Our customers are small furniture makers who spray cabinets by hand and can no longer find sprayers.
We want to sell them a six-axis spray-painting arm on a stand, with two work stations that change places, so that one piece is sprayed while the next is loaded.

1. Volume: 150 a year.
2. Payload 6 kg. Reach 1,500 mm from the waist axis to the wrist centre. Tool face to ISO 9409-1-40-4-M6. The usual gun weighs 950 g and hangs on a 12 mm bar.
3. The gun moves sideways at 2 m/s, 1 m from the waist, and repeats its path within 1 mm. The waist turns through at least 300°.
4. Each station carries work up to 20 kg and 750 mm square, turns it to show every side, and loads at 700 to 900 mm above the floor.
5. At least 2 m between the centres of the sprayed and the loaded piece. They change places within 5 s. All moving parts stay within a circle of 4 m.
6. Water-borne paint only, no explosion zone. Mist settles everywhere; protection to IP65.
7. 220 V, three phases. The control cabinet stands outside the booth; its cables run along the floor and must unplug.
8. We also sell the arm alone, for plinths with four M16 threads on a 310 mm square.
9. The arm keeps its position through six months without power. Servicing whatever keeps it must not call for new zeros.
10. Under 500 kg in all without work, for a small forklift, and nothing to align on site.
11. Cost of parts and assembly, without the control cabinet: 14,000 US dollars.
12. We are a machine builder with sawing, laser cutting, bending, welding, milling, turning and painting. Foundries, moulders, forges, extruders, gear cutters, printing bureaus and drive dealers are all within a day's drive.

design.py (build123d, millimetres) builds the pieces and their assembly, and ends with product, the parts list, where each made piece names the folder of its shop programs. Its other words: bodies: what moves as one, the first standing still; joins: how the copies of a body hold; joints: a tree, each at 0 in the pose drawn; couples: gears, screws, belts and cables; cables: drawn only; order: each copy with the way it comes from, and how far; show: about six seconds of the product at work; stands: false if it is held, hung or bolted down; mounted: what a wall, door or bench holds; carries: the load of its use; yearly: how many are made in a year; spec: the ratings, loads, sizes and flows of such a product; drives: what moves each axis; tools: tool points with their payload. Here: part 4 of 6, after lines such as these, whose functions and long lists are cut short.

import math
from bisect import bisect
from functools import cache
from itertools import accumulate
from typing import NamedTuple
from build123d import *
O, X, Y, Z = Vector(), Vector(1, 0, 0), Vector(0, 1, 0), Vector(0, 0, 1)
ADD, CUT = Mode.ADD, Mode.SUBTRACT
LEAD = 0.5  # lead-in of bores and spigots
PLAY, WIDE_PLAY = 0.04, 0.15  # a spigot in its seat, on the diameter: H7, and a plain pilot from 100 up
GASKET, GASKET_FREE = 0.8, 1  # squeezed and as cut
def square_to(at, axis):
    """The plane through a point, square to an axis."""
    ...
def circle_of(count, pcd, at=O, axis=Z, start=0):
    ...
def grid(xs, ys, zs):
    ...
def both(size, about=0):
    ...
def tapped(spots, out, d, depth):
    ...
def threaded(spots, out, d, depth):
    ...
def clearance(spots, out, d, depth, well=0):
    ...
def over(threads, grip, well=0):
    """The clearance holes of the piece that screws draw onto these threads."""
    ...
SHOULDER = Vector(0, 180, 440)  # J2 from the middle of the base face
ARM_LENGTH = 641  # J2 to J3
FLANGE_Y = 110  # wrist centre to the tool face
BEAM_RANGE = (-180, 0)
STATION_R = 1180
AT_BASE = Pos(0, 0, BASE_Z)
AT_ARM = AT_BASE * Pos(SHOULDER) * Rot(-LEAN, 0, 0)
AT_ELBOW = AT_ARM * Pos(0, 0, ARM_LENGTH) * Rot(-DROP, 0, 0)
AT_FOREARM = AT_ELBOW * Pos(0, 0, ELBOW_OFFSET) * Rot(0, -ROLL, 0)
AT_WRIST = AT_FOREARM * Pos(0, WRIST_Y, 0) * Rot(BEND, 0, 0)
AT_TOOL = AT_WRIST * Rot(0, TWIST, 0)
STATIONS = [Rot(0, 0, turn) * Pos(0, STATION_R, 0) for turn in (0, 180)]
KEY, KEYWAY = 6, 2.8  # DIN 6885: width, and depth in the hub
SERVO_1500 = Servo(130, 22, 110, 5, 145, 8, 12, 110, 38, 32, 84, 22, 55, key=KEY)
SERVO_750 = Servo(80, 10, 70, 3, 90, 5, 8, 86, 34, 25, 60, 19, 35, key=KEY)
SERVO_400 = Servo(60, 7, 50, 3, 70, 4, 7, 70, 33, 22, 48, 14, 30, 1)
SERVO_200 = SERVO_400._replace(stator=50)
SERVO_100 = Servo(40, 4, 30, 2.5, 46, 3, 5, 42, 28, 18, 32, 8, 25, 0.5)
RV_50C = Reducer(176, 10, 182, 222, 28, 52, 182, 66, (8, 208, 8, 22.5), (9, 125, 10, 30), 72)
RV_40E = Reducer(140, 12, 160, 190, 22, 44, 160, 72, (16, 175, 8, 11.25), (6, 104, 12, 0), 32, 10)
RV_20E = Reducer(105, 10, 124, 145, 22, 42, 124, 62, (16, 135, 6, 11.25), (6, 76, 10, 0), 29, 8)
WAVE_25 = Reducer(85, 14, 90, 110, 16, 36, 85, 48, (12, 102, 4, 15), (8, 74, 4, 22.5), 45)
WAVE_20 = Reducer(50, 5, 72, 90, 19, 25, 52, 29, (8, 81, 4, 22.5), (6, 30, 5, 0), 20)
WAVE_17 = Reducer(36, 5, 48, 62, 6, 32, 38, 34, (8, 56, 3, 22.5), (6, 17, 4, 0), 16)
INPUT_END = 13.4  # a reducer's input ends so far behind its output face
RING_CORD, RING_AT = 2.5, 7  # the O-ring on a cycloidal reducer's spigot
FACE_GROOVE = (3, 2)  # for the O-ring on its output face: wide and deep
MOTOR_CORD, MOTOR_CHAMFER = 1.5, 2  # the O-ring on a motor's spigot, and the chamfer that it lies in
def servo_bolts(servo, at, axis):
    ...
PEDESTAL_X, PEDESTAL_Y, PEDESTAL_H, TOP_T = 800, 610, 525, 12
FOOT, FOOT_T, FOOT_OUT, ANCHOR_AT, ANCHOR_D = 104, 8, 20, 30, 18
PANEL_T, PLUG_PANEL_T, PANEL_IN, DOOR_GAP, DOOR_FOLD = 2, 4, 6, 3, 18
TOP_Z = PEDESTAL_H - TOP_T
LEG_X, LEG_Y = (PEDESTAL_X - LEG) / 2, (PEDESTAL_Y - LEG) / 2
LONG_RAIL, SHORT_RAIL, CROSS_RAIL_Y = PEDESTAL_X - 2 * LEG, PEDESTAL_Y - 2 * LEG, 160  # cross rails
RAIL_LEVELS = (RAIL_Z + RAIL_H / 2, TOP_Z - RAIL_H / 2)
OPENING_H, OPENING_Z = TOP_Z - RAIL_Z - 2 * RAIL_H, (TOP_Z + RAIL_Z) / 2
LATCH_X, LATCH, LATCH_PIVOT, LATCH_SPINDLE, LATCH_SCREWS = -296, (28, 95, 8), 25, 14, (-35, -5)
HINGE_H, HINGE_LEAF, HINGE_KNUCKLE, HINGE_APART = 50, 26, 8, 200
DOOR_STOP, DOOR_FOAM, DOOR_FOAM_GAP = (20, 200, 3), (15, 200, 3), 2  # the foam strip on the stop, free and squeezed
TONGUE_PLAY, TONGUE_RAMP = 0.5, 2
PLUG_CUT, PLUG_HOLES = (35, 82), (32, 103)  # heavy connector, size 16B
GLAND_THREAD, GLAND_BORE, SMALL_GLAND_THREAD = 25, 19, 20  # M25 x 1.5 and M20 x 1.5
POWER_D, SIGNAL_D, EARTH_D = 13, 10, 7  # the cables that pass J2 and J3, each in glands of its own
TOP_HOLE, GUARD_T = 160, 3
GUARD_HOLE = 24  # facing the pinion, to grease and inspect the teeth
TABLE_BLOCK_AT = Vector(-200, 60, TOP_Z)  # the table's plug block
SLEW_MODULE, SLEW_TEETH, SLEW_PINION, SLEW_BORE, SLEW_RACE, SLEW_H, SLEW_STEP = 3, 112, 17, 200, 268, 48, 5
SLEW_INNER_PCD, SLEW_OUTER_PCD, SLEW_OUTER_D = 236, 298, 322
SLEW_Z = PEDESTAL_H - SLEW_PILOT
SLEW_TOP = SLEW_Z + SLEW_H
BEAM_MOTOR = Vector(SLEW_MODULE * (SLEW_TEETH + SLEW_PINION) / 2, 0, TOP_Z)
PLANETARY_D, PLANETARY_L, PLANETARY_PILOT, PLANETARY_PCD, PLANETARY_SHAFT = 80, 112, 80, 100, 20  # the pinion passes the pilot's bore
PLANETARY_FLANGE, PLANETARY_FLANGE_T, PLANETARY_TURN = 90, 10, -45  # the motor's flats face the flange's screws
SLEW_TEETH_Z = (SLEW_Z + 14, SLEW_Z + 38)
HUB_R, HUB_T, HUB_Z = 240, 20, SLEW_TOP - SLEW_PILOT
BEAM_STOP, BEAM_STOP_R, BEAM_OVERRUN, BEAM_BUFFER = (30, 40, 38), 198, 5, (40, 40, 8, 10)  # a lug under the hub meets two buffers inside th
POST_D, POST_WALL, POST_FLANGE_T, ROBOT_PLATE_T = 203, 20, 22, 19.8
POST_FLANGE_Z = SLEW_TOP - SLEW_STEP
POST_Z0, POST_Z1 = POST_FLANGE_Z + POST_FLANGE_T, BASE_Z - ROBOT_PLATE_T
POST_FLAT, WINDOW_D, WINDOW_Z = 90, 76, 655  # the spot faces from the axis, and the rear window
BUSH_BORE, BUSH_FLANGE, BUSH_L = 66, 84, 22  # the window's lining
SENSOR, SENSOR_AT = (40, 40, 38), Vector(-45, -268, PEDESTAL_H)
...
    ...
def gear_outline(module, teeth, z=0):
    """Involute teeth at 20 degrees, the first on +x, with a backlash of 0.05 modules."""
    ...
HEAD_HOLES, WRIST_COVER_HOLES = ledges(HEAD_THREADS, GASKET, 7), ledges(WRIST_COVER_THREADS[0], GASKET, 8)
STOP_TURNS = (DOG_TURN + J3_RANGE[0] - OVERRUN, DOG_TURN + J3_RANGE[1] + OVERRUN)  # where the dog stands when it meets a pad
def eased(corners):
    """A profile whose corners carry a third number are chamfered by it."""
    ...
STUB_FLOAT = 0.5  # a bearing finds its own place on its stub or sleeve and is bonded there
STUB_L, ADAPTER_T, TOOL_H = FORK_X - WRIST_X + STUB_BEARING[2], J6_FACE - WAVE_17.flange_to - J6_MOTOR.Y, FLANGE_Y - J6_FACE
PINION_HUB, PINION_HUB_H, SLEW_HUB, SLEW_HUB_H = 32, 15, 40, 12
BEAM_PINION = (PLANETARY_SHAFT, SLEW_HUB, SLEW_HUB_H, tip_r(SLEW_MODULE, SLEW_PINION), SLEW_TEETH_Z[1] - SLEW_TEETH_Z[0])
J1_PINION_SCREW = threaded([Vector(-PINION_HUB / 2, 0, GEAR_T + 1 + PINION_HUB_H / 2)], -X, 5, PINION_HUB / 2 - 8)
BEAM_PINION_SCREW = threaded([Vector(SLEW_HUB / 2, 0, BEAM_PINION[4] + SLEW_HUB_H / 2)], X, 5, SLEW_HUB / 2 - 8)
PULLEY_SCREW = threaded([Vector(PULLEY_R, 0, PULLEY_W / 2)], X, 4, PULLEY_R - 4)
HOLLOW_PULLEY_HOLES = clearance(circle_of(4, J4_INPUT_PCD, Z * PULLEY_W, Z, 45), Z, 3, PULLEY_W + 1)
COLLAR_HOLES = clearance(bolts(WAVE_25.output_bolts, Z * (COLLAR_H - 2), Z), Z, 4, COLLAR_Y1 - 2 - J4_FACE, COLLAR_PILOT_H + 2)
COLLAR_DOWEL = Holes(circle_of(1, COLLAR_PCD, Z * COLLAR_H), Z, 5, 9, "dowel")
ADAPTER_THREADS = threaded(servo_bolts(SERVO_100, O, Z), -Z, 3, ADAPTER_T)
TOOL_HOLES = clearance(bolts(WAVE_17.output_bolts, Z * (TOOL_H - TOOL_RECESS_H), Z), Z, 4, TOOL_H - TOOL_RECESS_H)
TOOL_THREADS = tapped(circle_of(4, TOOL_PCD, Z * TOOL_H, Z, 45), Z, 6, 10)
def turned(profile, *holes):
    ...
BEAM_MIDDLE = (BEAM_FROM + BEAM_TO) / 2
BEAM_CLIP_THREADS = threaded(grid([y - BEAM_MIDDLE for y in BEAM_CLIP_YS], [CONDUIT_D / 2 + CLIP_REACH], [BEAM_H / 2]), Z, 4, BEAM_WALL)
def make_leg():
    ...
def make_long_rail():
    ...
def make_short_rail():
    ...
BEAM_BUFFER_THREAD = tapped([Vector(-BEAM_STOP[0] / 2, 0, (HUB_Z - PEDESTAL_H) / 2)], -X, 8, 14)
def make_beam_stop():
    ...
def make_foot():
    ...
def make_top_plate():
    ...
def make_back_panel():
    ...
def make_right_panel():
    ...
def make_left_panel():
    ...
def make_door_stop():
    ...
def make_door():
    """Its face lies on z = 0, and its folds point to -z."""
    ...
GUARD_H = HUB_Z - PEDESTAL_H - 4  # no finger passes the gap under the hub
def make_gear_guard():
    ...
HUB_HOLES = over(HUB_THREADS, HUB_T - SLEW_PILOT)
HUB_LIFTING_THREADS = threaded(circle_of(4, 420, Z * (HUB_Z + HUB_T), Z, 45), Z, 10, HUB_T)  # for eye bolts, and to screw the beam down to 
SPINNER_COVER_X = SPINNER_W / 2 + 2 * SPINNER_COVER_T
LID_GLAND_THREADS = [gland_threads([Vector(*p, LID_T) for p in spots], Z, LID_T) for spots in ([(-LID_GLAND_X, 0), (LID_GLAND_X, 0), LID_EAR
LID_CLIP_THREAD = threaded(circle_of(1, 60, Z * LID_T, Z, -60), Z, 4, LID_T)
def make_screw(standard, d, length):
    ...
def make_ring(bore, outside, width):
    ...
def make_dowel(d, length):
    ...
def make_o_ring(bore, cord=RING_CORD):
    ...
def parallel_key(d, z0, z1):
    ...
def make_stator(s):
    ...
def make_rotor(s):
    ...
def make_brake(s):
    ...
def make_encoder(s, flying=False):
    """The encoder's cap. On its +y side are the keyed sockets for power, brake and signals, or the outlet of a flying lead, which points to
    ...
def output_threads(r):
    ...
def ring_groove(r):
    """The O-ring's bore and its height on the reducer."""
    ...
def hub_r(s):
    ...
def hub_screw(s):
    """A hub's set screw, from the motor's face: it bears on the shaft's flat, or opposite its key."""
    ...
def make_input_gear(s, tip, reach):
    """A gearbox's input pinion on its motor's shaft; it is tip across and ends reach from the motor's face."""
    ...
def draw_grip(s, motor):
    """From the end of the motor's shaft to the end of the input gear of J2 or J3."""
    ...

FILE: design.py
def make_j6_input():
    """The wave generator's hub is bored through."""
    s, end = SERVO_100, J6_FACE - INPUT_END - J6_MOTOR.Y
    return turned(eased([(s.shaft / 2, s.spigot_h + 3, LEAD), (hub_r(s), s.spigot_h + 3), (hub_r(s), end, LEAD), (s.shaft / 2, end)]), hub_screw(s))


J1_INPUT_THREADS = threaded(circle_of(6, GEAR_PCD, Z * (J1_FACE - GEAR_Z), Z), -Z, 5, GEAR_Z - J1_FACE - RV_50C.length - 0.5)
J4_INPUT_Z = J4_PULLEY_Y + PULLEY_W + 1 - J4_FACE
J4_INPUT_THREADS = tapped(circle_of(4, J4_INPUT_PCD, Z * J4_INPUT_Z, Z, 45), -Z, 3, 9)


def make_j1_input():
    """The centre tube: one end runs in the reducer, the other in the turret's bearing."""
    r, z, bore, journal = RV_50C, J1_FACE - GEAR_Z, PIPE_D / 2 + 2, (GEAR_BEARING[0] - PLAY) / 2
    shoulder, end = J1_FACE - GEAR_BEARING_Z + STUB_FLOAT, J1_FACE - GEAR_BEARING_Z - GEAR_BEARING[2]
    return turned(eased([(bore, -7), (r.core / 2, -7), (r.core / 2, -r.length - 0.5), (47, -r.length - 0.5), (47, z), (GEAR_PILOT / 2, z), (GEAR_PILOT / 2, shoulder, LEAD), (journal, shoulder),
                         (journal, end, LEAD), (bore, end)]), J1_INPUT_THREADS)


def make_j4_input():
    return turned(eased([(J4_BORE / 2, -7), (WAVE_25.core / 2, -7), (WAVE_25.core / 2, -WAVE_25.length), (J4_INPUT_D / 2, -WAVE_25.length), (J4_INPUT_D / 2, J4_INPUT_Z, 0.3), (J4_BORE / 2, J4_INPUT_Z)]), J4_INPUT_THREADS)


def make_j5_input():
    s, end = SERVO_200, J5_FACE - J5_PULLEY_X - PULLEY_W - PULLEY_RIM
    with BuildPart() as shaft:
        revolved(eased([(0, -INPUT_END), (WAVE_20.core / 2, -INPUT_END), (WAVE_20.core / 2, -WAVE_20.length), (s.shaft / 2, -WAVE_20.length), (s.shaft / 2, end, LEAD), (0, end)]))
        block((s.shaft / 2 - s.flat, s.shaft), both(s.shaft), (end, -WAVE_20.length - 2), mode=CUT)
    return shaft.part


def make_slew_inner():
    return turned(eased([(SLEW_BORE / 2, SLEW_Z, 1), (SLEW_RACE / 2, SLEW_Z), (SLEW_RACE / 2, POST_FLANGE_Z), (SLEW_BORE / 2, POST_FLANGE_Z, 1)]), over(POST_NUTS, POST_FLANGE_Z - TOP_Z))


def make_slew_outer():
    z0, z1 = SLEW_TEETH_Z
    with BuildPart() as ring:
        extrude(gear_outline(SLEW_MODULE, SLEW_TEETH, z0), amount=z1 - z0, dir=Z)
        barrel(SLEW_OUTER_D, SLEW_Z + SLEW_STEP, SLEW_TOP)
        barrel(SLEW_RACE + 0.1, SLEW_Z, SLEW_TOP, mode=CUT)
        drill(HUB_THREADS)
    return ring.part


PLANETARY_MOTOR_THREADS = tapped(servo_bolts(SERVO_750, -Z * PLANETARY_L, Z), -Z, 5, 12)
PLANETARY_SHAFT_L = SLEW_TEETH_Z[1] - TOP_Z


def motor_socket(s, at, out, side):
    """A gearbox's recess for a motor's spigot and for its own hub, and the way to the hub's set screw."""
    seat(s.spigot + PLAY, s.spigot_h + 1, at, out)
    barrel(2 * hub_r(s) + 1, -s.shaft_l - 7, 0, at, out, CUT)
    barrel(7, 0, s.side, at - out * hub_screw(s).spots[0].Z, side, CUT)


def make_planetary_input():
    return make_input_gear(SERVO_750, 12, SERVO_750.shaft_l + 24)


def make_planetary_case():
    s = SERVO_750
    with BuildPart() as case:
        revolved(eased([(0, -PLANETARY_L), (PLANETARY_D / 2, -PLANETARY_L), (PLANETARY_D / 2, -PLANETARY_FLANGE_T), (PLANETARY_PILOT / 2, 0), (PLANETARY_PILOT / 2, 3, LEAD), (0, 3)]))
        with BuildSketch():
            RectangleRounded(PLANETARY_FLANGE, PLANETARY_FLANGE, 8, rotation=-PLANETARY_TURN)
        extrude(amount=-PLANETARY_FLANGE_T)
        block(both(s.side / 2 + 1), both(s.side / 2 + 1), (-PLANETARY_L, 30 - PLANETARY_L), s.corner)
        barrel(25.1, -PLANETARY_L + 10, 3, mode=CUT)
        motor_socket(s, -Z * PLANETARY_L, -Z, -Y)
        drill(clearance(circle_of(4, PLANETARY_PCD), Z, 6, PLANETARY_FLANGE_T), PLANETARY_MOTOR_THREADS)
    return case.part


def make_planetary_output():
    shoulder, back = PLANETARY_SHAFT_L - BEAM_PINION[4] - SLEW_HUB_H, SERVO_750.shaft_l + 6.3 - PLANETARY_L
    with BuildPart() as shaft:
        revolved(eased([(0, back + 18), (6.25, back + 18), (6.25, back), (12.5, back), (12.5, shoulder), (PLANETARY_SHAFT / 2, shoulder), (PLANETARY_SHAFT / 2, PLANETARY_SHAFT_L, LEAD), (0, PLANETARY_SHAFT_L)]))
        parallel_key(PLANETARY_SHAFT, shoulder + 2, PLANETARY_SHAFT_L - 3)
    return shaft.part


def make_angle_case():
    s, top, z = SERVO_400, SPINNER_TOP - SPINNER_T, SPINNER_MOTOR.Z
    with BuildPart() as case:
        revolved(eased([(0, z), (43, z), (43, top - 10), (ANGLE_FLANGE / 2, top - 10), (ANGLE_FLANGE / 2, top), (ANGLE_PILOT / 2, top), (ANGLE_PILOT / 2, SPINNER_TOP + 4, LEAD), (0, SPINNER_TOP + 4)]))
        block(both(44), both(44), (z - 40, z + 40), 8)
        block(both(s.side / 2 + 1), (SPINNER_MOTOR.Y, 0), both(s.side / 2 + 1, z), s.corner, Y)
        barrel(ANGLE_OUTPUT + 0.1, z + 45, SPINNER_TOP + 5, mode=CUT)
        barrel(25, z - 15, z + 46, mode=CUT)
        barrel(19, SPINNER_MOTOR.Y, 0, SPINNER_MOTOR, -Y, CUT)
        motor_socket(s, SPINNER_MOTOR, -Y, X)
        drill(ANGLE_THREADS, SPINNER_MOTOR_THREADS)
    return case.part

def make_angle_output():
    z, top = SPINNER_MOTOR.Z, PLATEN_HUB_Z + PLATEN_PILOT
    return turned(eased([(0, z - 14), (12, z - 14), (12, z + 45.5), (ANGLE_OUTPUT / 2, z + 45.5), (ANGLE_OUTPUT / 2, top, LEAD), (0, top)]), PLATEN_THREADS)


def make_angle_input():
    return make_input_gear(SERVO_400, 18, -SPINNER_MOTOR.Y - 13)


def make_belt(span):
    """Its back only: the teeth that lie in the pulleys' grooves are left off."""
    with BuildPart() as belt:
        with BuildSketch():
            SlotCenterToCenter(span, 2 * (PULLEY_R + BELT_T), rotation=90)
            SlotCenterToCenter(span, 2 * PULLEY_R, rotation=90, mode=CUT)
        extrude(amount=BELT_W)
    return belt.part


@cache
def make_gland(thread, cable_d):
    """Its seal is drawn closed on the cable."""
    with BuildPart() as gland:
        barrel(thread, -8, 0)
        with BuildSketch():
            RegularPolygon(thread / 2 + 2.5, 6, major_radius=False)
        extrude(amount=6)
        revolved(eased([(0, 6), (thread / 2 + 1.5, 6), (thread / 2 + 1.5, 24, 2), (0, 24)]))
        barrel(thread - 5, -8, 12, mode=CUT)
        barrel(cable_d + 0.1, 12, 24, mode=CUT)
    return gland.part


def make_window_bush():
    r, rim = WINDOW_D / 2 + 0.04, 4  # its barbs are drawn as one shank, pressed back to the hole
    with BuildPart() as lining:
        revolved([(BUSH_BORE / 2, -BUSH_L), (r, -BUSH_L), (r, 0), (BUSH_FLANGE / 2, 0), (BUSH_FLANGE / 2, rim), (BUSH_BORE / 2, rim)])
        fillet(lining.edges().filter_by(GeomType.CIRCLE).sort_by(SortBy.RADIUS)[:2], rim)
    return lining.part


GREASE_HOSE_D, ELBOW_FITTING_H, FITTING_REACH = 8, 16, 16  # J1's grease outlet is piped to the connector plate


def make_grease_elbow():
    """Its thread points to -z and its socket to +x."""
    with BuildPart() as elbow:
        revolved([(0, -7), (4, -7), (4, 0), (6, 0), (6, ELBOW_FITTING_H + 6), (0, ELBOW_FITTING_H + 6)])
        barrel(11, 0, FITTING_REACH, Z * ELBOW_FITTING_H, X)
        barrel(5, -7, ELBOW_FITTING_H + 3, mode=CUT)
        barrel(5, 0, FITTING_REACH, Z * ELBOW_FITTING_H, X, CUT)
    return elbow.part


def make_grease_union():
    with BuildPart() as union:
        revolved(eased([(0, -FITTING_REACH), (5, -FITTING_REACH), (5, -CONNECTOR_PLATE_T), (6, -CONNECTOR_PLATE_T), (6, 6), (7, 6), (7, 28, 1.5), (0, 28)]))
        with BuildSketch():
            RegularPolygon(8.5, 6, major_radius=False)
        extrude(amount=6)
        barrel(5, -FITTING_REACH, 24, mode=CUT)
    return union.part


def make_conduit_fitting():
    with BuildPart() as fitting:
        revolved(eased([(0, -8), (GLAND_THREAD / 2, -8), (GLAND_THREAD / 2, 0), (17, 0), (17, 6), (18.5, 8), (18.5, FITTING_L, 1.5), (0, FITTING_L)]))
        with BuildSketch():
            RegularPolygon(17, 6, major_radius=False)
        extrude(amount=6)
        barrel(GLAND_BORE, -8, FITTING_L, mode=CUT)
        barrel(CONDUIT_D + 0.5, 10, FITTING_L, mode=CUT)
    return fitting.part


def loop_centre(d):
    return Vector(d / 2 + CLIP_REACH, 0, d / 2 + CLIP_T)


def make_clip(d):
    """A P-clip: its screw stands at the origin, and its loop lies along y."""
    with BuildPart() as clip:
        block((-5, loop_centre(d).X), both(6), (0, CLIP_T))
        barrel(d + 2 * CLIP_T - 0.1, -6, 6, loop_centre(d), Y)
        barrel(d + 0.1, -6, 6, loop_centre(d), Y, CUT)
        drill(clearance([Z * CLIP_T], Z, 4, CLIP_T))
    return clip.part


TIE_R = TUBE_R0 - (TUBE_R0 - TUBE_R1) * (TIE_Y - TAPER_Y[0]) / (TAPER_Y[1] - TAPER_Y[0])
TIED_HOSE = X * (TIE_R + HOSE_D / 2 + 0.5)


def make_hose_tie():
    with BuildPart() as tie:
        for out, mode in ((1.2, ADD), (0, CUT)):
            extrude(teardrop(Plane.XY, O, TIE_R + out, TIED_HOSE, HOSE_D / 2 + 0.5 + out), amount=2.4, both=True, mode=mode)
    return tie.part


def make_guard_plug():
    r = GUARD_HOLE / 2 + 0.3
    return turned(eased([(0, -GUARD_T - 2), (r, -GUARD_T - 2, 1), (r, 0), (r + 3, 0), (r + 3, 2, 1), (0, 2)]))


def make_door_foam():
    with BuildPart() as strip:
        Box(*DOOR_FOAM, align=(Align.CENTER, Align.CENTER, Align.MIN))
    return strip.part


def make_grommet():
    r = GROMMET_D / 2 + 0.3
    return turned(eased([(2.6, -TOP_T), (r, -TOP_T, 1), (r, 0), (r + 2, 0), (r + 2, 2, 1), (2.6, 2)]))


CELL_Z = BATTERY_CAP[1] - CAP_ROOF - CELL[1]  # the holder's sprung contact, from the plate's outer face


def make_battery_holder():
    """It is screwed into the plate from behind, and its neck takes the cap."""
    r, bore, back = HOLDER_THREAD / 2, CELL[0] / 2 + 0.25, -CONNECTOR_PLATE_T
    return turned(eased([(0, -HOLDER_L), (r, -HOLDER_L, 1), (r, back - 4), (r + 3, back - 4), (r + 3, back), (r, back), (r, HOLDER_NECK, LEAD), (bore, HOLDER_NECK), (bore, CELL_Z), (0, CELL_Z)]))


def make_battery_cap():
    (d, h), r, bore = BATTERY_CAP, HOLDER_THREAD / 2, CELL[0] / 2 + 0.25
    return turned(eased([(r, 0), (d / 2, 0), (d / 2, h, 2), (0, h), (0, h - CAP_ROOF), (bore, h - CAP_ROOF), (bore, HOLDER_NECK + 1), (r, HOLDER_NECK + 1)]))


def make_battery():
    d, length = CELL
    return turned(eased([(0, 0), (d / 2, 0, LEAD), (d / 2, length - 1, LEAD), (2.75, length - 1), (2.75, length), (0, length)]))


PLUG_H, PLUG_FLANGE_T, HOOD_L = 30, 4, 104


def make_plug_housing():
    with BuildPart() as housing:
        block(both(22), both(57.5), (0, PLUG_FLANGE_T), 4)
        block(both(21.5), both(46.5), (0, PLUG_H), 5)
        block(both(PLUG_CUT[0] / 2 - 0.5), both(PLUG_CUT[1] / 2 - 2), (-14, 0), 4)
        for side in (-1, 1):  # locking levers
            block(sorted((side * 21, side * 25)), both(34), (14, 20), 1.5, X)
            for y in both(30):
                block(sorted((side * 22, side * 25)), both(4, y), (16, PLUG_H + 12), 1.5, X)
        drill(over(plug_threads(0, 0, 0, 0), PLUG_FLANGE_T))
    return housing.part


def make_plug_hood():
    with BuildPart() as hood:
        with BuildSketch(Plane.YZ) as side:
            Polygon((-46.5, PLUG_H), (46.5, PLUG_H), (46.5, HOOD_L - 14), (26, HOOD_L), (-26, HOOD_L), (-46.5, HOOD_L - 14), align=None)
        extrude(amount=21.5, both=True)
        fillet(hood.edges().filter_by(Axis.X, reverse=True).filter_by(lambda e: e.center().Z > PLUG_H + 1), 4)
        revolved(eased([(0, HOOD_L), (17, HOOD_L), (17, HOOD_L + 8), (15, HOOD_L + 8), (15, HOOD_L + 26, 2), (0, HOOD_L + 26)]))
    return hood.part


def make_junction():
    """Two keyed plug pairs, one above the other, on a foot that is screwed down on z = 0."""
    w, h = JUNCTION
    with BuildPart() as plugs:
        block(both(w / 2), (6 - h, 6), (0, 6), 2)
        block(both(w / 2 - 6), (10 - h, -9), (0, SIGNAL_TIER[0]))
        for tier in (POWER_TIER, SIGNAL_TIER):
            block(both(w / 2), (6 - h, -5), tier, 2)
        drill(clearance(grid(both(JUNCTION_HOLES / 2), [0], [6]), Z, 4, 6))
    return plugs.part


def make_wrist_plug():
    (h, length, w), at = WRIST_PLUG, WRIST_PLUG_AT
    with BuildPart() as plug:
        block((at.X - h, at.X), both(length / 2, at.Y), both(w / 2, at.Z), 2, X)
        block((at.X - WRIST_PLUG_FOOT, at.X), (WRIST_PLUG_SCREWS[0] - 6, WRIST_PLUG_SCREWS[1] + 6), (-6, at.Z), 2, X)
        drill(over(WRIST_PLUG_THREADS, WRIST_PLUG_FOOT))
    return plug.part


def make_j6_plug():
    with BuildPart() as plug:
        Box(*J6_PLUG)
        chamfer(plug.edges(), LEAD)
    return plug.part


def make_sensor():
    w, d, h = SENSOR
    with BuildPart() as sensor:
        block(both(w / 2), both(d / 2), (0, h), 4)
        drill(over(SENSOR_THREADS._replace(spots=[p - SENSOR_AT for p in SENSOR_THREADS.spots]), h - 6, 6))
    return sensor.part


def make_buffer():
    return make_ring(STOP_PIN_D - 0.5, *BUFFER)


def make_stud_buffer(d, length, stud_d, stud_l):
    return turned(eased([(0, -stud_l), (stud_d / 2, -stud_l), (stud_d / 2, 0), (d / 2, 0), (d / 2, length, 2), (0, length)]))


def make_earth_lug():
    with BuildPart() as lug:
        extrude(teardrop(Plane.XY, (0, 0), 6, (16, 0), 3), amount=1)
        drill(clearance([Z], Z, 6, 1))
    return lug.part


def make_standoff():
    return make_ring(3, 4.2, STANDOFF)


def make_tube_plug(w, h, wall, corner, _):
    ribs = 0.04 - wall  # its thin ribs, 0.5 oversize, are drawn as one shank, bent back to the bore
    with BuildPart() as cap:
        block(both(w / 2), both(h / 2), (0, wall), corner)
        block(both(w / 2 + ribs), both(h / 2 + ribs), (-14, 0), corner + ribs)
    return cap.part


def make_hinge_leaf(side):
    """Half of a weld-on hinge: the pin is along y, the leaves lie on z = 0."""
    at, third = Z * (HINGE_KNUCKLE / 2 + 0.5), HINGE_H / 6
    with BuildPart() as leaf:
        block(sorted((side * (HINGE_KNUCKLE / 2 + 0.5), side * HINGE_LEAF)), both(HINGE_H / 2), (0, 2.5))
        for y0, y1 in [(-HINGE_H / 2, -third - 0.1), (third + 0.1, HINGE_H / 2)] if side > 0 else [(-third, third)]:
            barrel(HINGE_KNUCKLE, y0, y1, at, Y)
            block(sorted((0, side * HINGE_KNUCKLE)), (y0, y1), (1, 2.5))
        barrel(4 if side > 0 else 4.1, -HINGE_H / 2, HINGE_H / 2, at, Y, ADD if side > 0 else CUT)
    return leaf.part


DOOR_STOP_Z = -PANEL_T - DOOR_FOAM_GAP
LATCH_REACH = DOOR_STOP[2] + TONGUE_PLAY - DOOR_STOP_Z
TONGUE_T, TONGUE_THREAD = 3, tapped([-Z * LATCH_REACH], -Z, 5, 9)


def make_latch():
    with BuildPart() as latch:
        block(both(LATCH[0] / 2), both(LATCH[1] / 2), (0, LATCH[2]), 4)
        barrel(LATCH_SPINDLE + 0.1, 0, LATCH[2], Y * LATCH_PIVOT, Z, CUT)
        drill(LATCH_THREADS)
    return latch.part


def make_latch_handle():
    with BuildPart() as handle:
        barrel(LATCH_SPINDLE, -LATCH_REACH, LATCH[2] + 1)
        block(both(9), (-62, 10), (LATCH[2], LATCH[2] + 4), 4)
        drill(TONGUE_THREAD)
    return handle.part


def make_latch_tongue():
    with BuildPart() as tongue:
        block((-38, 9), both(9), (-LATCH_REACH - TONGUE_T, -LATCH_REACH - TONGUE_RAMP), 5)
        extrude(tongue.faces().sort_by(Axis.Z)[-1], amount=TONGUE_RAMP, taper=65)  # the ramp draws the door onto its foam
        drill(over(TONGUE_THREAD, TONGUE_T))
    return tongue.part


def make_gun():
    """An automatic spray gun on its mounting bar, which stands on z; it sprays along +x."""
    at = Z * GUN_UP
    with BuildPart() as gun:
        revolved(eased([(0, -GUN_DOWN), ((GUN_BAR - PLAY) / 2, -GUN_DOWN, 1), ((GUN_BAR - PLAY) / 2, CLAMP / 2), (9, CLAMP / 2), (9, CLAMP / 2 + 5), (0, CLAMP / 2 + 5)]))
        block((-22, 26), both(17), (CLAMP / 2 + 4, GUN_UP - 12), 3)  # manifold
        block((-24, 34), both(19), both(17, GUN_UP), 6, X)  # body and head
        revolved(eased([(0, -62), (11, -62, 1.5), (11, -44), (8, -44), (8, -41), (15, -38), (15, -24), (0, -24)]), at, X)  # spring housing and flow knob
        revolved(eased([(0, 34), (14, 34), (14, 38), (18, 38), (18, 52, 1.5), (13, 52), (11, 57), (2, 58), (1.5, 61), (0, 61)]), at, X)  # ring, air cap and tip
        for z in both(11, GUN_UP):  # the air cap's horns
            block((52, GUN_NOSE), both(4), both(2.5, z), 2, Z)
        for x in both(10, 2):  # atomising and fan valves
            revolved(eased([(0, 0), (5, 0), (5, 24), (2.5, 24), (2.5, 28), (5.5, 28), (5.5, 36, 1), (0, 36)]), Vector(x, 0, CLAMP / 2 + 10), Y)
        barrel(13, 0, 34, Vector(-8, 0, GUN_UP - 4), -Y)  # hose union, 1/8 BSP ports
    return gun.part


def make_cabinet():
    """The work: a bedside cabinet without its drawers, open toward +x."""
    half, leg = CABINET / 2, 38
    with BuildPart() as cabinet:
        block(both(half), both(half), (CABINET_LEG, CABINET_H - 16), 3)
        block(both(half - 16), both(half - 12), (CABINET_LEG - 1, CABINET_H - 30), mode=CUT)
        for z in (CABINET_LEG + 30, CABINET_LEG + 180):
            block(both(half - 10), both(half - 10), (z, z + 16))
            block((0, half + 1), both(half - leg), (z + 16, z + 150), mode=CUT)
        for side in (-1, 1):
            block(both(half - leg), sorted((side * (half - 5), side * (half + 1))), (CABINET_LEG + 40, CABINET_H - 45), mode=CUT)
        for x, y in [(x, y) for x in (-1, 1) for y in (-1, 1)]:
            for z, out, size in ((0, 6, 32), (22, 2, 26), (70, 3, 30), (125, 9, 42), (CABINET_LEG + 2, 0, leg - 1)):
                with BuildSketch(Plane.XY.offset(z)):
                    with Locations((x * (half - leg / 2 + out), y * (half - leg / 2 + out))):
                        RectangleRounded(size, size, 4)
            loft()
        block(both(CABINET_TOP / 2), both(CABINET_TOP / 2), (CABINET_H - 16, CABINET_H), 8)
    return cabinet.part


# ================================================================ places
def on(frame, at, axis, turn=0):
    """The place at a point of a frame whose z lies along an axis."""
    return frame * square_to(at, axis).location * Rot(0, 0, turn)


HERE = Location()
CORNERS = [(1, 1), (-1, 1), (-1, -1), (1, -1)]
AT_LEFT_PANEL = Plane((PANEL_IN + PLUG_PANEL_T - PEDESTAL_X / 2, 0, OPENING_Z), x_dir=-Y, z_dir=-X).location
AT_SIDE_PLUGS = [AT_LEFT_PANEL * Pos(spot) for spot in SIDE_PLUG_SPOTS]
AT_DOOR = on(HERE, Vector(0, -PEDESTAL_Y / 2, OPENING_Z), -Y)
AT_HINGES = [AT_DOOR * Pos((LONG_RAIL - DOOR_GAP) / 2, y) for y in both(HINGE_APART / 2)]
AT_LATCH, AT_LATCH_HANDLE = AT_DOOR * Pos(LATCH_X, 0), AT_DOOR * Pos(LATCH_X, LATCH_PIVOT)
BEAM_PINION_TURN = 8 * 360 / SLEW_PINION
AT_PLANETARY = Pos(BEAM_MOTOR) * Rot(0, 0, PLANETARY_TURN)
AT_BEAM_MOTOR = AT_PLANETARY * Pos(0, 0, -PLANETARY_L) * Rot(0, 0, 90)
AT_BEAM_PINION = on(HERE, Vector(BEAM_MOTOR.X, 0, SLEW_TEETH_Z[1]), -Z, -BEAM_PINION_TURN)
AT_BEAM_STOPS = [Rot(0, 0, end + side * BEAM_OVERRUN) * Pos(side * (BEAM_STOP[0] + BEAM_BUFFER[1]), -BEAM_STOP_R, PEDESTAL_H) * Rot(0, 0, 90 - 90 * side) for end, side in zip(BEAM_RANGE, (-1, 1))]
AT_BEAM_BUFFERS = [on(at, BEAM_BUFFER_THREAD.spots[0], -X) for at in AT_BEAM_STOPS]
AT_TARGETS = [Rot(0, 0, -end - side * BEAM_OVERRUN / 2) * Pos(SENSOR_AT.X, SENSOR_AT.Y, HUB_Z - TARGET_T) for end, side in zip(BEAM_RANGE, (-1, 1))]
AT_BEAM_ARMS = [station * Pos(0, BEAM_MIDDLE - STATION_R, HUB_Z + HUB_T / 2) * Rot(0, 0, 90) for station in STATIONS]
AT_BEAM_CLIPS = [on(arm, spot, Z, -90) for arm in AT_BEAM_ARMS for spot in BEAM_CLIP_THREADS.spots]
AT_FITTINGS = [on(station, SPINNER_GLAND_THREAD.spots[0], -Y) for station in STATIONS]
AT_POST_FITTINGS = [on(HERE, spot, Y) for spot in POST_FITTING_THREADS.spots]
AT_PLATEN_MOTORS = [on(station, SPINNER_MOTOR, Y) for station in STATIONS]
AT_PLATEN_HUBS = [station * Pos(0, 0, PLATEN_HUB_Z) for station in STATIONS]
AT_CROSS_CAPS = [on(station * Rot(0, 0, turn), Vector(CROSS_R, 0, CROSS_Z + CROSS / 2), X) for station in STATIONS for turn in (0, 180, 90, -90)]
AT_SPINNER_COVERS = [station * Pos(0, (SPINNER_Y0 + SPINNER_Y1) / 2) * Rot(0, 0, turn) for station in STATIONS for turn in (0, 180)]
AT_SPINNER_GASKETS = [on(at, Vector(SPINNER_COVER_X - SPINNER_COVER_T, 0, SPINNER_TOP), -X, 180) for at in AT_SPINNER_COVERS]

AT_CONNECTORS = on(AT_BASE, Vector(0, BOX_Y - GASKET, BOX_WINDOW[2]), -Y)
AT_PLUGS = [AT_SIDE_PLUGS[0], *[AT_CONNECTORS * Pos(x, 0, CONNECTOR_PLATE_T) for x in BASE_PLUGS], AT_SIDE_PLUGS[1]]
AT_BATTERY_BOARD = on(AT_CONNECTORS, Vector(*BATTERY_BOARD_AT, CONNECTOR_PLATE_T - STANDOFF), -Z)
AT_STANDOFFS = [on(AT_CONNECTORS, spot, -Z) for spot in STANDOFF_HOLES.spots]
AT_GREASE_ELBOW, AT_GREASE_UNION = on(AT_BASE, DECK_OUTLET.spots[0], -Z, 90), AT_CONNECTORS * Pos(GREASE_THREAD.spots[0])

J1_PINION_TURN = 90 - (0.5 + GEAR_TEETH / 4) % 1 * 360 / PINION_TEETH  # a tooth stands in the centre gear's gap
AT_J1, AT_J1_MOTOR = on(AT_BASE, Z * J1_FACE, -Z), on(AT_BASE, J1_MOTOR, -Z, 180)
AT_J1_PINION = AT_BASE * Pos(0, J1_MOTOR.Y, GEAR_Z) * Rot(0, 0, J1_PINION_TURN)
AT_J2, AT_J2_OUTPUT, AT_J2_MOTOR = on(AT_BASE, SHOULDER + X * JOINT_X, X), on(AT_ARM, X * JOINT_X, X), on(AT_BASE, J2_MOTOR, X, 180)
AT_STOP_PIN = on(AT_BASE, STOP_SEAT.spots[0], -Z)
AT_LIDS = [on(AT_ARM, Vector(hub.lid_x + GASKET, 0, hub.z), X, turn) for hub, turn in zip(ARM_HUBS, (180, 0))]
AT_HOSE_CLIPS = [on(lid, LID_CLIP_THREAD.spots[0], Z, -45) for lid in AT_LIDS]
AT_HOSE_TIE = on(AT_FOREARM, Y * TIE_Y, Y, -TIE_TURN)
AT_J3, AT_J3_OUTPUT, AT_J3_MOTOR = on(AT_ELBOW, X * JOINT_X, X), on(AT_ARM, Vector(JOINT_X, 0, ARM_LENGTH), X), on(AT_ELBOW, J3_MOTOR, X)
AT_HUBS, TRACK_FLOOR = (AT_J2_OUTPUT, AT_J3_OUTPUT), HUB_X + TRACK_DEPTH - JOINT_X
AT_DOG = AT_J3 * Pos(0, 0, -RV_20E.flange_from) * Rot(0, 0, DOG_TURN)
AT_PADS = [AT_J3_OUTPUT * Rot(0, 0, turn) * Pos(0, 0, TRACK_FLOOR - PAD_T / 2) * Rot(flip, 0, 0) * Pos(0, 0, -PAD_T / 2) for turn, flip in zip(STOP_TURNS, (180, 0))]
AT_J2_BUFFERS = [on(AT_BASE, spot, J2_BUFFER_THREADS.out) for spot in J2_BUFFER_THREADS.spots]
AT_PRESSURE_RINGS = [at * Pos(0, 0, PRESSURE_RING_X - JOINT_X) for at in AT_HUBS]
AT_J4, AT_J4_OUTPUT, AT_J4_MOTOR = on(AT_ELBOW, J4_LINE + Y * J4_FACE, Y), on(AT_FOREARM, Y * J4_FACE, Y), on(AT_ELBOW, J4_MOTOR, Y, 180)
AT_J4_PLATE, AT_COLLAR = on(AT_ELBOW, J4_MOTOR + Y * PLATE_T, -Y), on(AT_FOREARM, Y * COLLAR_Y0, Y)
AT_HOLLOW_PULLEY = on(AT_ELBOW, J4_LINE + Y * (J4_PULLEY_Y + PULLEY_W), -Y)
AT_J5, AT_J5_OUTPUT, AT_J5_MOTOR = on(AT_FOREARM, J5_CENTRE + X * J5_FACE, -X), on(AT_WRIST, X * J5_FACE, -X), on(AT_FOREARM, J5_MOTOR, X, -90)
AT_PULLEYS = [AT_J4_MOTOR * Pos(0, 0, J4_PULLEY_Y - J4_MOTOR.Y), AT_J5_MOTOR * Pos(0, 0, J5_PULLEY_X - FORK_X), on(AT_FOREARM, J5_CENTRE + X * (J5_PULLEY_X + PULLEY_W), -X)]
AT_STUB, AT_STUB_BEARING = on(AT_FOREARM, J5_CENTRE - X * FORK_X, X), on(AT_WRIST, -X * WRIST_X, X)
AT_WRIST_COVERS = [AT_FOREARM * Rot(0, turn, 0) for turn in (0, 180)]
AT_J6, AT_J6_OUTPUT, AT_J6_MOTOR = on(AT_WRIST, Y * J6_FACE, Y), on(AT_TOOL, Y * J6_FACE, Y), on(AT_WRIST, J6_MOTOR, Y, 90)
AT_STEM = on(AT_TOOL, Y * FLANGE_Y, Y)
AT_JUNCTIONS = [*[on(frame, sum(threads.spots, O) / 2, -Y) for frame, threads in ((AT_BASE, JUNCTION_THREADS), (AT_ELBOW, HEAD_JUNCTION_THREADS))], on(HERE, TABLE_BLOCK_AT, -Z, 180)]
AT_TRAY_POST = on(AT_BASE, Vector(math.sqrt(TRAY_R ** 2 - (TRAY_POST[0] / 2) ** 2), 0, TRAY_Z + TRAY_POST[1] / 2), -X, 180)
AT_HARNESS_CLIPS = [on(frame, spot, threads.out, turn) for frame, threads, turns in ((AT_TRAY_POST, TRAY_CLIP_THREADS, (90, -90)), (AT_BASE, BRACKET_CLIP_THREADS, (0, 180)))
                    for spot, turn in zip(threads.spots, turns)]
AT_BATTERY = AT_CONNECTORS * Pos(BATTERY_THREAD.spots[0])

GLAND_SEATS = ((AT_BASE, TURRET_GLAND_THREADS), *zip(AT_LIDS, LID_GLAND_THREADS), (AT_ELBOW, HEAD_GLAND_THREADS))
AT_POWER_GLANDS, AT_SIGNAL_GLANDS, AT_EARTH_GLANDS = [[on(frame, threads[k].spots[0], threads[k].out) for frame, threads in GLAND_SEATS if k < len(threads)] for k in range(3)]
AT_EARTH_LUGS = [on(frame, thread.spots[0], thread.out, turn) for frame, thread, turn in ((AT_BASE, EARTH_THREAD, 90), (HERE, FRAME_EARTH_THREAD, 180), (AT_ARM, ARM_EARTH_THREAD, -106))]
DOWELS = {"Post dowel": (POST_DOWELS.d, 24), "J2 dowel": (RV_40E.dowel, 24), "J3 dowel": (RV_20E.dowel, 20), "Forearm dowel": (COLLAR_DOWEL.d, 16), "J6 dowel": J6_DOWEL}
O_RINGS = {  # place, bore, cord
    **{f"{axis} O-ring": (frame * Pos(0, 0, ring_groove(r)[1]), ring_groove(r)[0], RING_CORD) for axis, frame, r in (("J1", AT_J1, RV_50C), ("J2", AT_J2, RV_40E), ("J3", AT_J3, RV_20E))},
    **{f"{axis} motor O-ring": (frame * Pos(0, 0, MOTOR_CORD / 2), s.spigot, MOTOR_CORD) for axis, frame, s in (("J1", AT_J1_MOTOR, SERVO_1500), ("J2", AT_J2_MOTOR, SERVO_1500), ("J3", AT_J3_MOTOR, SERVO_750))},
    **{f"{axis} output O-ring": (frame * Pos(0, 0, FACE_GROOVE[1] / 2), hub.o_ring, RING_CORD) for axis, frame, hub in zip(("J2", "J3"), AT_HUBS, ARM_HUBS)},
    "Deck O-ring": (AT_J1 * Pos(0, 0, FACE_GROOVE[1] / 2), DECK_RING, RING_CORD),
}


def o_ring(name):
    at, bore, cord = O_RINGS[name]
    return at * make_o_ring(bore, cord)


def dowel(name, frame, spot):
    """A pin that stands half in each of the two faces that meet at a spot."""
    d, length = DOWELS[name]
    return frame * Pos(spot - Z * length / 2) * make_dowel(d, length)


# ================================================================ screws
class Screws(NamedTuple):
    """Like screws that go through a grip into threads; each seat is (body, frame, threads)."""

    standard: str
    length: int
    grip: float
    seats: list

    @property
    def d(self):
        return self.seats[0][2].d


def fasten(standard, length, grip, body, frame, *threads):
    bodies, frames = [v if isinstance(v, list) else None for v in (body, frame)]
    frames = frames or [frame]
    return Screws(standard, length, grip, [(b, f, h) for b, f in zip(bodies or [body] * len(frames), frames) for h in threads])


CAP, BUTTON, SUNK, GRUB, HEX = "ISO4762", "ISO7380", "ISO10642", "ISO4026", "ISO4017"
PLATENS = ["platen 1", "platen 2"]
STANDOFF_THREAD = threaded([Z * STANDOFF], Z, 3, STANDOFF)


def case_grip(r):
    return r.flange_to - r.flange_from


def j3_case_threads(under_dog):
    return J3_CASE_THREADS._replace(spots=[p for p in J3_CASE_THREADS.spots if (p.Z > 0 and abs(p.Y) < DOG_W / 2) == under_dog])


def on_shaft(s, length, body, frame):
    return fasten(GRUB, length, s.shaft / 2 - s.flat + length - hub_r(s), body, frame, hub_screw(s))


# Cap screws are of class 12.9. All screws go in with medium thread locker; grease plugs and glands with thread sealant.
# J2's output screws are tightened to 125 N m and J3's to 70: the joints then slip at 3200 and 1600 N m. The post screws take 60 N m.
SCREWS = {
    "Plug screw": fasten(CAP, 8, PLUG_FLANGE_T, "stand", AT_PLUGS, plug_threads(0, 0, 0, 0)),
    "Latch screw": fasten(BUTTON, 8, PANEL_T, "door", AT_LATCH, LATCH_THREADS),
    "Tongue screw": fasten(BUTTON, 10, TONGUE_T, "latch", AT_LATCH_HANDLE, TONGUE_THREAD),
    "Sensor screw": fasten(CAP, 40, SENSOR[2] - 6, "stand", HERE, SENSOR_THREADS),
    "Beam motor screw": fasten(CAP, 16, SERVO_750.flange, "stand", AT_PLANETARY, PLANETARY_MOTOR_THREADS),
    "Beam input screw": on_shaft(SERVO_750, 5, "beam rotor", AT_BEAM_MOTOR),
    "Beam gearbox screw": fasten(CAP, 20, PLANETARY_FLANGE_T, "stand", HERE, PLANETARY_THREADS),
    "Beam pinion screw": fasten(GRUB, 6, PLANETARY_SHAFT / 2 + KEYWAY - 0.3 + 6 - SLEW_HUB / 2, "beam pinion", AT_BEAM_PINION, BEAM_PINION_SCREW),
    "Beam hub screw": fasten(CAP, 35, HUB_HOLES.depth, "beam", HERE, HUB_THREADS),
    "Beam hub plug": fasten(GRUB, 10, 0, "beam", HERE, HUB_LIFTING_THREADS),
    "Post screw": fasten(CAP, 90, POST_Z0 - TOP_Z, "stand", HERE, POST_NUTS),
    "Table plug block screw": fasten(CAP, 14, 6, "stand", HERE, TABLE_JUNCTION_THREADS),
    "Robot plate screw": fasten(SUNK, 35, ROBOT_PLATE_T - 0.1, "stand", HERE, POST_TOP_THREADS),
    "Platen motor screw": fasten(CAP, 16, SERVO_400.flange, "beam", STATIONS, SPINNER_MOTOR_THREADS),
    "Platen input screw": on_shaft(SERVO_400, 6, ["platen rotor 1", "platen rotor 2"], AT_PLATEN_MOTORS),
    "Platen gearbox screw": fasten(BUTTON, 16, SPINNER_T, "beam", STATIONS, ANGLE_THREADS),
    "Spinner cover screw": fasten(BUTTON, 8, SPINNER_COVER_T, "beam", STATIONS, *SPINNER_COVER_THREADS),
    "Platen hub screw": fasten(CAP, 25, PLATEN_HUB_T - PLATEN_PILOT, PLATENS, STATIONS, PLATEN_THREADS),
    "Platen board screw": fasten(BUTTON, 16, BOARD_T, PLATENS, STATIONS, BOARD_THREADS),
    "Foot screw": fasten(CAP, 45, FOOT_HOLES.depth + FOOT_WASHER[2], "stand", HERE, FOOT_THREADS),
    "Connector plate screw": fasten(CAP, 16, GASKET + CONNECTOR_PLATE_T, "stand", AT_BASE, BOX_THREADS),
    "Battery board screw": fasten(CAP, 6, BATTERY_BOARD[2], "stand", AT_STANDOFFS, STANDOFF_THREAD),
    "Earth screw": fasten(CAP, 10, 1, ["stand", "stand", "lower arm"], AT_EARTH_LUGS, EARTH_THREAD._replace(spots=[O], out=Z)),
    "Clip screw": fasten(BUTTON, 6, CLIP_T, ["beam"] * 4 + ["lower arm"] * 2 + ["stand"] * 2 + ["turret"] * 2, AT_BEAM_CLIPS + AT_HOSE_CLIPS + AT_HARNESS_CLIPS,
                         LID_CLIP_THREAD._replace(spots=[O])),
    "Tray screw": fasten(BUTTON, 10, TRAY_T, "stand", AT_BASE, TRAY_THREADS),
    "Deck plug": fasten(GRUB, 10, 0, "stand", AT_BASE, DECK_FIXTURE),
    "J1 output screw": fasten(CAP, 35, J1_OUTPUT_HOLES.depth, "stand", AT_J1, output_threads(RV_50C)),
    "J1 case screw": fasten(CAP, 35, case_grip(RV_50C), "turret", AT_BASE, J1_CASE_THREADS),
    "Centre gear screw": fasten(CAP, 16, GEAR_HOLES.depth, "J1 input", AT_J1, J1_INPUT_THREADS),
    "J1 pinion screw": fasten(GRUB, 5, SERVO_1500.shaft / 2 + 5 - PINION_HUB / 2, "J1 rotor", AT_J1_PINION, J1_PINION_SCREW),
    "J1 motor screw": fasten(CAP, 25, SERVO_1500.flange, "turret", AT_BASE, J1_MOTOR_THREADS),
    "J2 motor screw": fasten(CAP, 25, SERVO_1500.flange, "turret", AT_BASE, J2_MOTOR_THREADS),
    "Turret grease plug": fasten(GRUB, 8, 0, "turret", AT_BASE, J1_GREASE, J2_GREASE, J2_FIXTURE),
    "Bracket screw": fasten(CAP, 12, BRACKET_T, "turret", AT_BASE, BRACKET_THREADS),
    "Turret plug block screw": fasten(CAP, 10, 6, "turret", AT_BASE, JUNCTION_THREADS),
    "Hood screw": fasten(CAP, 20, GASKET + LEDGE, "turret", AT_BASE, HOOD_THREADS),
    "Shoulder cover screw": fasten(CAP, 20, GASKET + LEDGE, "turret", AT_BASE, SHOULDER_THREADS),
    "J2 input screw": fasten(CAP, 45, draw_grip(SERVO_1500, J2_MOTOR), "J2 rotor", AT_J2_MOTOR, shaft_thread(SERVO_1500)),
    "J2 case screw": fasten(CAP, 35, case_grip(RV_40E), "turret", AT_BASE, J2_CASE_THREADS),
    "J2 output screw": fasten(CAP, 50, ARM_OUTPUT_HOLES[0].depth + PRESSURE_RING_T, "lower arm", AT_J2_OUTPUT, output_threads(RV_40E)),
    "J3 output screw": fasten(CAP, 45, ARM_OUTPUT_HOLES[1].depth + PRESSURE_RING_T, "lower arm", AT_J3_OUTPUT, output_threads(RV_20E)),
    "Arm grease plug": fasten(GRUB, 10, 0, "lower arm", AT_ARM, ARM_OUTLETS),
    "Lid screw": fasten(BUTTON, 16, GASKET + LID_T, "lower arm", AT_ARM, *LID_THREADS),
    "J3 input screw": fasten(CAP, 50, draw_grip(SERVO_750, J3_MOTOR), "J3 rotor", AT_J3_MOTOR, shaft_thread(SERVO_750)),
    "J3 case screw": fasten(CAP, 35, case_grip(RV_20E), "elbow", AT_ELBOW, j3_case_threads(False)),
    "J3 dog screw": fasten(CAP, 70, case_grip(RV_20E) + DOG_SEAT, "elbow", AT_ELBOW, j3_case_threads(True)),
    "J3 motor screw": fasten(CAP, 16, SERVO_750.flange, "elbow", AT_ELBOW, J3_MOTOR_THREADS),
    "Elbow grease plug": fasten(GRUB, 8, 0, "elbow", AT_ELBOW, J3_FIXTURE, J3_GREASE),
    "Elbow cover screw": fasten(CAP, 20, GASKET + LEDGE, "elbow", AT_ELBOW, ELBOW_THREADS),
    "Head plug block screw": fasten(CAP, 14, 6, "elbow", AT_ELBOW, HEAD_JUNCTION_THREADS),
    "Head cover screw": fasten(CAP, 16, GASKET + HEAD_HOLES.depth, "elbow", AT_ELBOW, HEAD_THREADS),
    "J4 case screw": fasten(CAP, 30, case_grip(WAVE_25), "elbow", AT_ELBOW, J4_CASE_THREADS),
    "J4 plate screw": fasten(CAP, 12, PLATE_T, "elbow", AT_ELBOW, J4_PLATE_THREADS),
    "Belt motor screw": fasten(CAP, 12, SERVO_400.flange, ["elbow", "forearm"], [AT_J4_MOTOR, AT_J5_MOTOR], PLATE_MOTOR_THREADS),
    "Pulley screw": fasten(GRUB, 16, SERVO_400.shaft / 2 - SERVO_400.flat + 16 - PULLEY_R, ["J4 rotor", "J5 rotor", "J5 input"], AT_PULLEYS, PULLEY_SCREW),
    "Hollow pulley screw": fasten(CAP, 20, HOLLOW_PULLEY_HOLES.depth, "J4 input", AT_J4, J4_INPUT_THREADS),
    "J4 flange screw": fasten(CAP, 20, COLLAR_HOLES.depth, "forearm", AT_J4_OUTPUT, output_threads(WAVE_25)),
    "Forearm screw": fasten(CAP, 20, FOREARM_FLANGE_T, "forearm", AT_FOREARM, COLLAR_THREADS),
    "J5 case screw": fasten(CAP, 16, case_grip(WAVE_20), "forearm", AT_FOREARM, J5_CASE_THREADS),
    "J5 plate screw": fasten(CAP, 12, PLATE_T, "forearm", AT_FOREARM, J5_PLATE_THREADS),
    "Stub screw": fasten(CAP, 16, STUB_FLANGE_T, "forearm", AT_FOREARM, STUB_THREADS),
    "Wrist plug screw": fasten(CAP, 10, WRIST_PLUG_FOOT, "forearm", AT_FOREARM, WRIST_PLUG_THREADS),
    "Reel screw": fasten(HEX, 35, 0, "wrist", AT_WRIST, REEL_THREAD),  # threaded to the head
    "Wrist cover screw": fasten(CAP, 16, GASKET + WRIST_COVER_HOLES.depth, "forearm", AT_FOREARM, *WRIST_COVER_THREADS),
    "J5 output screw": fasten(CAP, 20, J5_OUTPUT_HOLES.depth, "wrist", AT_J5_OUTPUT, output_threads(WAVE_20)),
    "J6 motor screw": fasten(CAP, 12, SERVO_100.flange, "wrist", AT_J6_MOTOR, ADAPTER_THREADS),
    "J6 input screw": on_shaft(SERVO_100, 4, "J6 rotor", AT_J6_MOTOR),
    "J6 case screw": fasten(CAP, 40, case_grip(WAVE_17) + ADAPTER_T, "wrist", AT_WRIST, J6_CASE_THREADS),
    "Tool flange screw": fasten(CAP, 10, TOOL_HOLES.depth, "flange", AT_J6_OUTPUT, output_threads(WAVE_17)),
    "Gun stem screw": fasten(CAP, 18, STEM_FLANGE_T, "flange", AT_J6_OUTPUT, TOOL_THREADS),
    "Stem clamp screw": fasten(GRUB, 6, -PLAY / 2, "flange", AT_TOOL, CLAMP_THREADS[0]),
    "Gun clamp screw": fasten(GRUB, 8, -PLAY / 2, "flange", AT_TOOL, CLAMP_THREADS[1]),
}


def screws(name):
    s = SCREWS[name]
    return [on(frame, spot + h.out * s.grip, h.out) * make_screw(s.standard, s.d, s.length) for _, frame, h in s.seats for spot in h.spots]


def seated(name):
    """For each seat of a screw: its body, the way its screws come from, and their names."""
    count, seats = 0, []
    for body, frame, h in SCREWS[name].seats:
        seats.append((body, way(frame, h.out), [f"{name}-{count + k + 1}" for k in range(len(h.spots))]))
        count += len(h.spots)
    return seats


def place(frame, at):
    return [round(v, 3) for v in (frame * Pos(Vector(at))).position]


def way(frame, direction):
    return [round(v, 6) + 0 for v in (frame * Pos(Vector(direction))).position - frame.position]


if __name__ == "__main__":
    assembly = Compound(children=[
        *[Pos(x * (LEG_X + FOOT_OUT), y * (LEG_Y + FOOT_OUT)) * Rot(0, 0, 90 * k) * make_foot() for k, (x, y) in enumerate(CORNERS)],  # Foot
        *[Pos(x * LEG_X, y * LEG_Y, (FOOT_T + TOP_Z) / 2) * Rot(0, 90, 0) * make_leg() for x, y in CORNERS],  # Leg
        *[Pos(p) * make_long_rail() for p in grid([0], both(LEG_Y), RAIL_LEVELS) + grid([0], both(CROSS_RAIL_Y), RAIL_LEVELS[1:])],  # Long rail
        *[Pos(p) * Rot(0, 0, 90) * make_short_rail() for p in grid(both(LEG_X), [0], RAIL_LEVELS)],  # Short rail
        AT_LEFT_PANEL * make_left_panel(),  # Left panel-1

        on(HERE, Vector(PEDESTAL_X / 2 - PANEL_IN - PANEL_T, 0, OPENING_Z), X) * make_right_panel(),  # Right panel-1
        on(HERE, Vector(0, PEDESTAL_Y / 2 - PANEL_IN - PANEL_T, OPENING_Z), Y) * make_back_panel(),  # Back panel-1
        AT_DOOR * Pos((DOOR_STOP[0] - LONG_RAIL) / 2, 0, DOOR_STOP_Z - DOOR_STOP[2]) * make_door_stop(),  # Door stop-1
        AT_DOOR * Pos(DOOR_STOP[0] - (LONG_RAIL + DOOR_FOAM[0]) / 2, 0, DOOR_STOP_Z) * make_door_foam(),  # Door foam-1
        HERE * make_top_plate(),  # Top plate-1
        Pos(0, 0, PEDESTAL_H) * make_gear_guard(),  # Gear guard-1
        on(HERE, Vector(HUB_R, 0, PEDESTAL_H + GUARD_H / 2), X) * make_guard_plug(),  # Guard plug-1
        *[at * make_beam_stop() for at in AT_BEAM_STOPS],  # Beam stop
        *[at * make_stud_buffer(*BEAM_BUFFER) for at in AT_BEAM_BUFFERS],  # Beam buffer
        AT_DOOR * make_door(),  # Door-1
        *[at * make_hinge_leaf(1) for at in AT_HINGES],  # Hinge frame leaf
        *[at * make_hinge_leaf(-1) for at in AT_HINGES],  # Hinge door leaf
        AT_LATCH * make_latch(),  # Latch-1
        AT_LATCH_HANDLE * make_latch_handle(),  # Latch handle-1
        AT_LATCH_HANDLE * make_latch_tongue(),  # Latch tongue-1
        *[at * make_gland(GLAND_THREAD, POWER_D) for at in AT_POWER_GLANDS],  # Harness gland
        *[at * make_gland(SMALL_GLAND_THREAD, SIGNAL_D) for at in AT_SIGNAL_GLANDS],  # Signal gland
        *[at * make_gland(SMALL_GLAND_THREAD, EARTH_D) for at in AT_EARTH_GLANDS],  # Earth gland
        *[at * make_clip(HARNESS_D) for at in AT_HARNESS_CLIPS],  # Harness clip
        *[at * make_conduit_fitting() for at in AT_FITTINGS + AT_POST_FITTINGS],  # Conduit fitting
        *[at * make_clip(CONDUIT_D) for at in AT_BEAM_CLIPS],  # Conduit clip
        *[at * make_plug_housing() for at in AT_PLUGS[:1] + AT_PLUGS[2:]],  # Plug housing
        *[at * make_plug_hood() for at in AT_PLUGS[:1] + AT_PLUGS[2:]],  # Plug hood
        AT_PLUGS[1] * make_plug_housing(),  # Power plug housing-1
        AT_PLUGS[1] * make_plug_hood(),  # Power plug hood-1
        Pos(SENSOR_AT) * make_sensor(),  # Beam sensor-1
        Pos(GROMMET_AT) * make_grommet(),  # Grommet-1
        AT_PLANETARY * make_planetary_case(),  # Beam gearbox case-1
        Pos(BEAM_MOTOR) * Rot(0, 0, BEAM_PINION_TURN) * make_planetary_output(),  # Beam gearbox output-1
        AT_BEAM_MOTOR * make_planetary_input(),  # Beam gearbox input-1
        AT_BEAM_MOTOR * make_stator(SERVO_750),  # Beam stator-1
        AT_BEAM_MOTOR * make_rotor(SERVO_750),  # Beam rotor-1
        AT_BEAM_MOTOR * make_brake(SERVO_750),  # Beam brake-1
        AT_BEAM_MOTOR * make_encoder(SERVO_750),  # Beam encoder-1
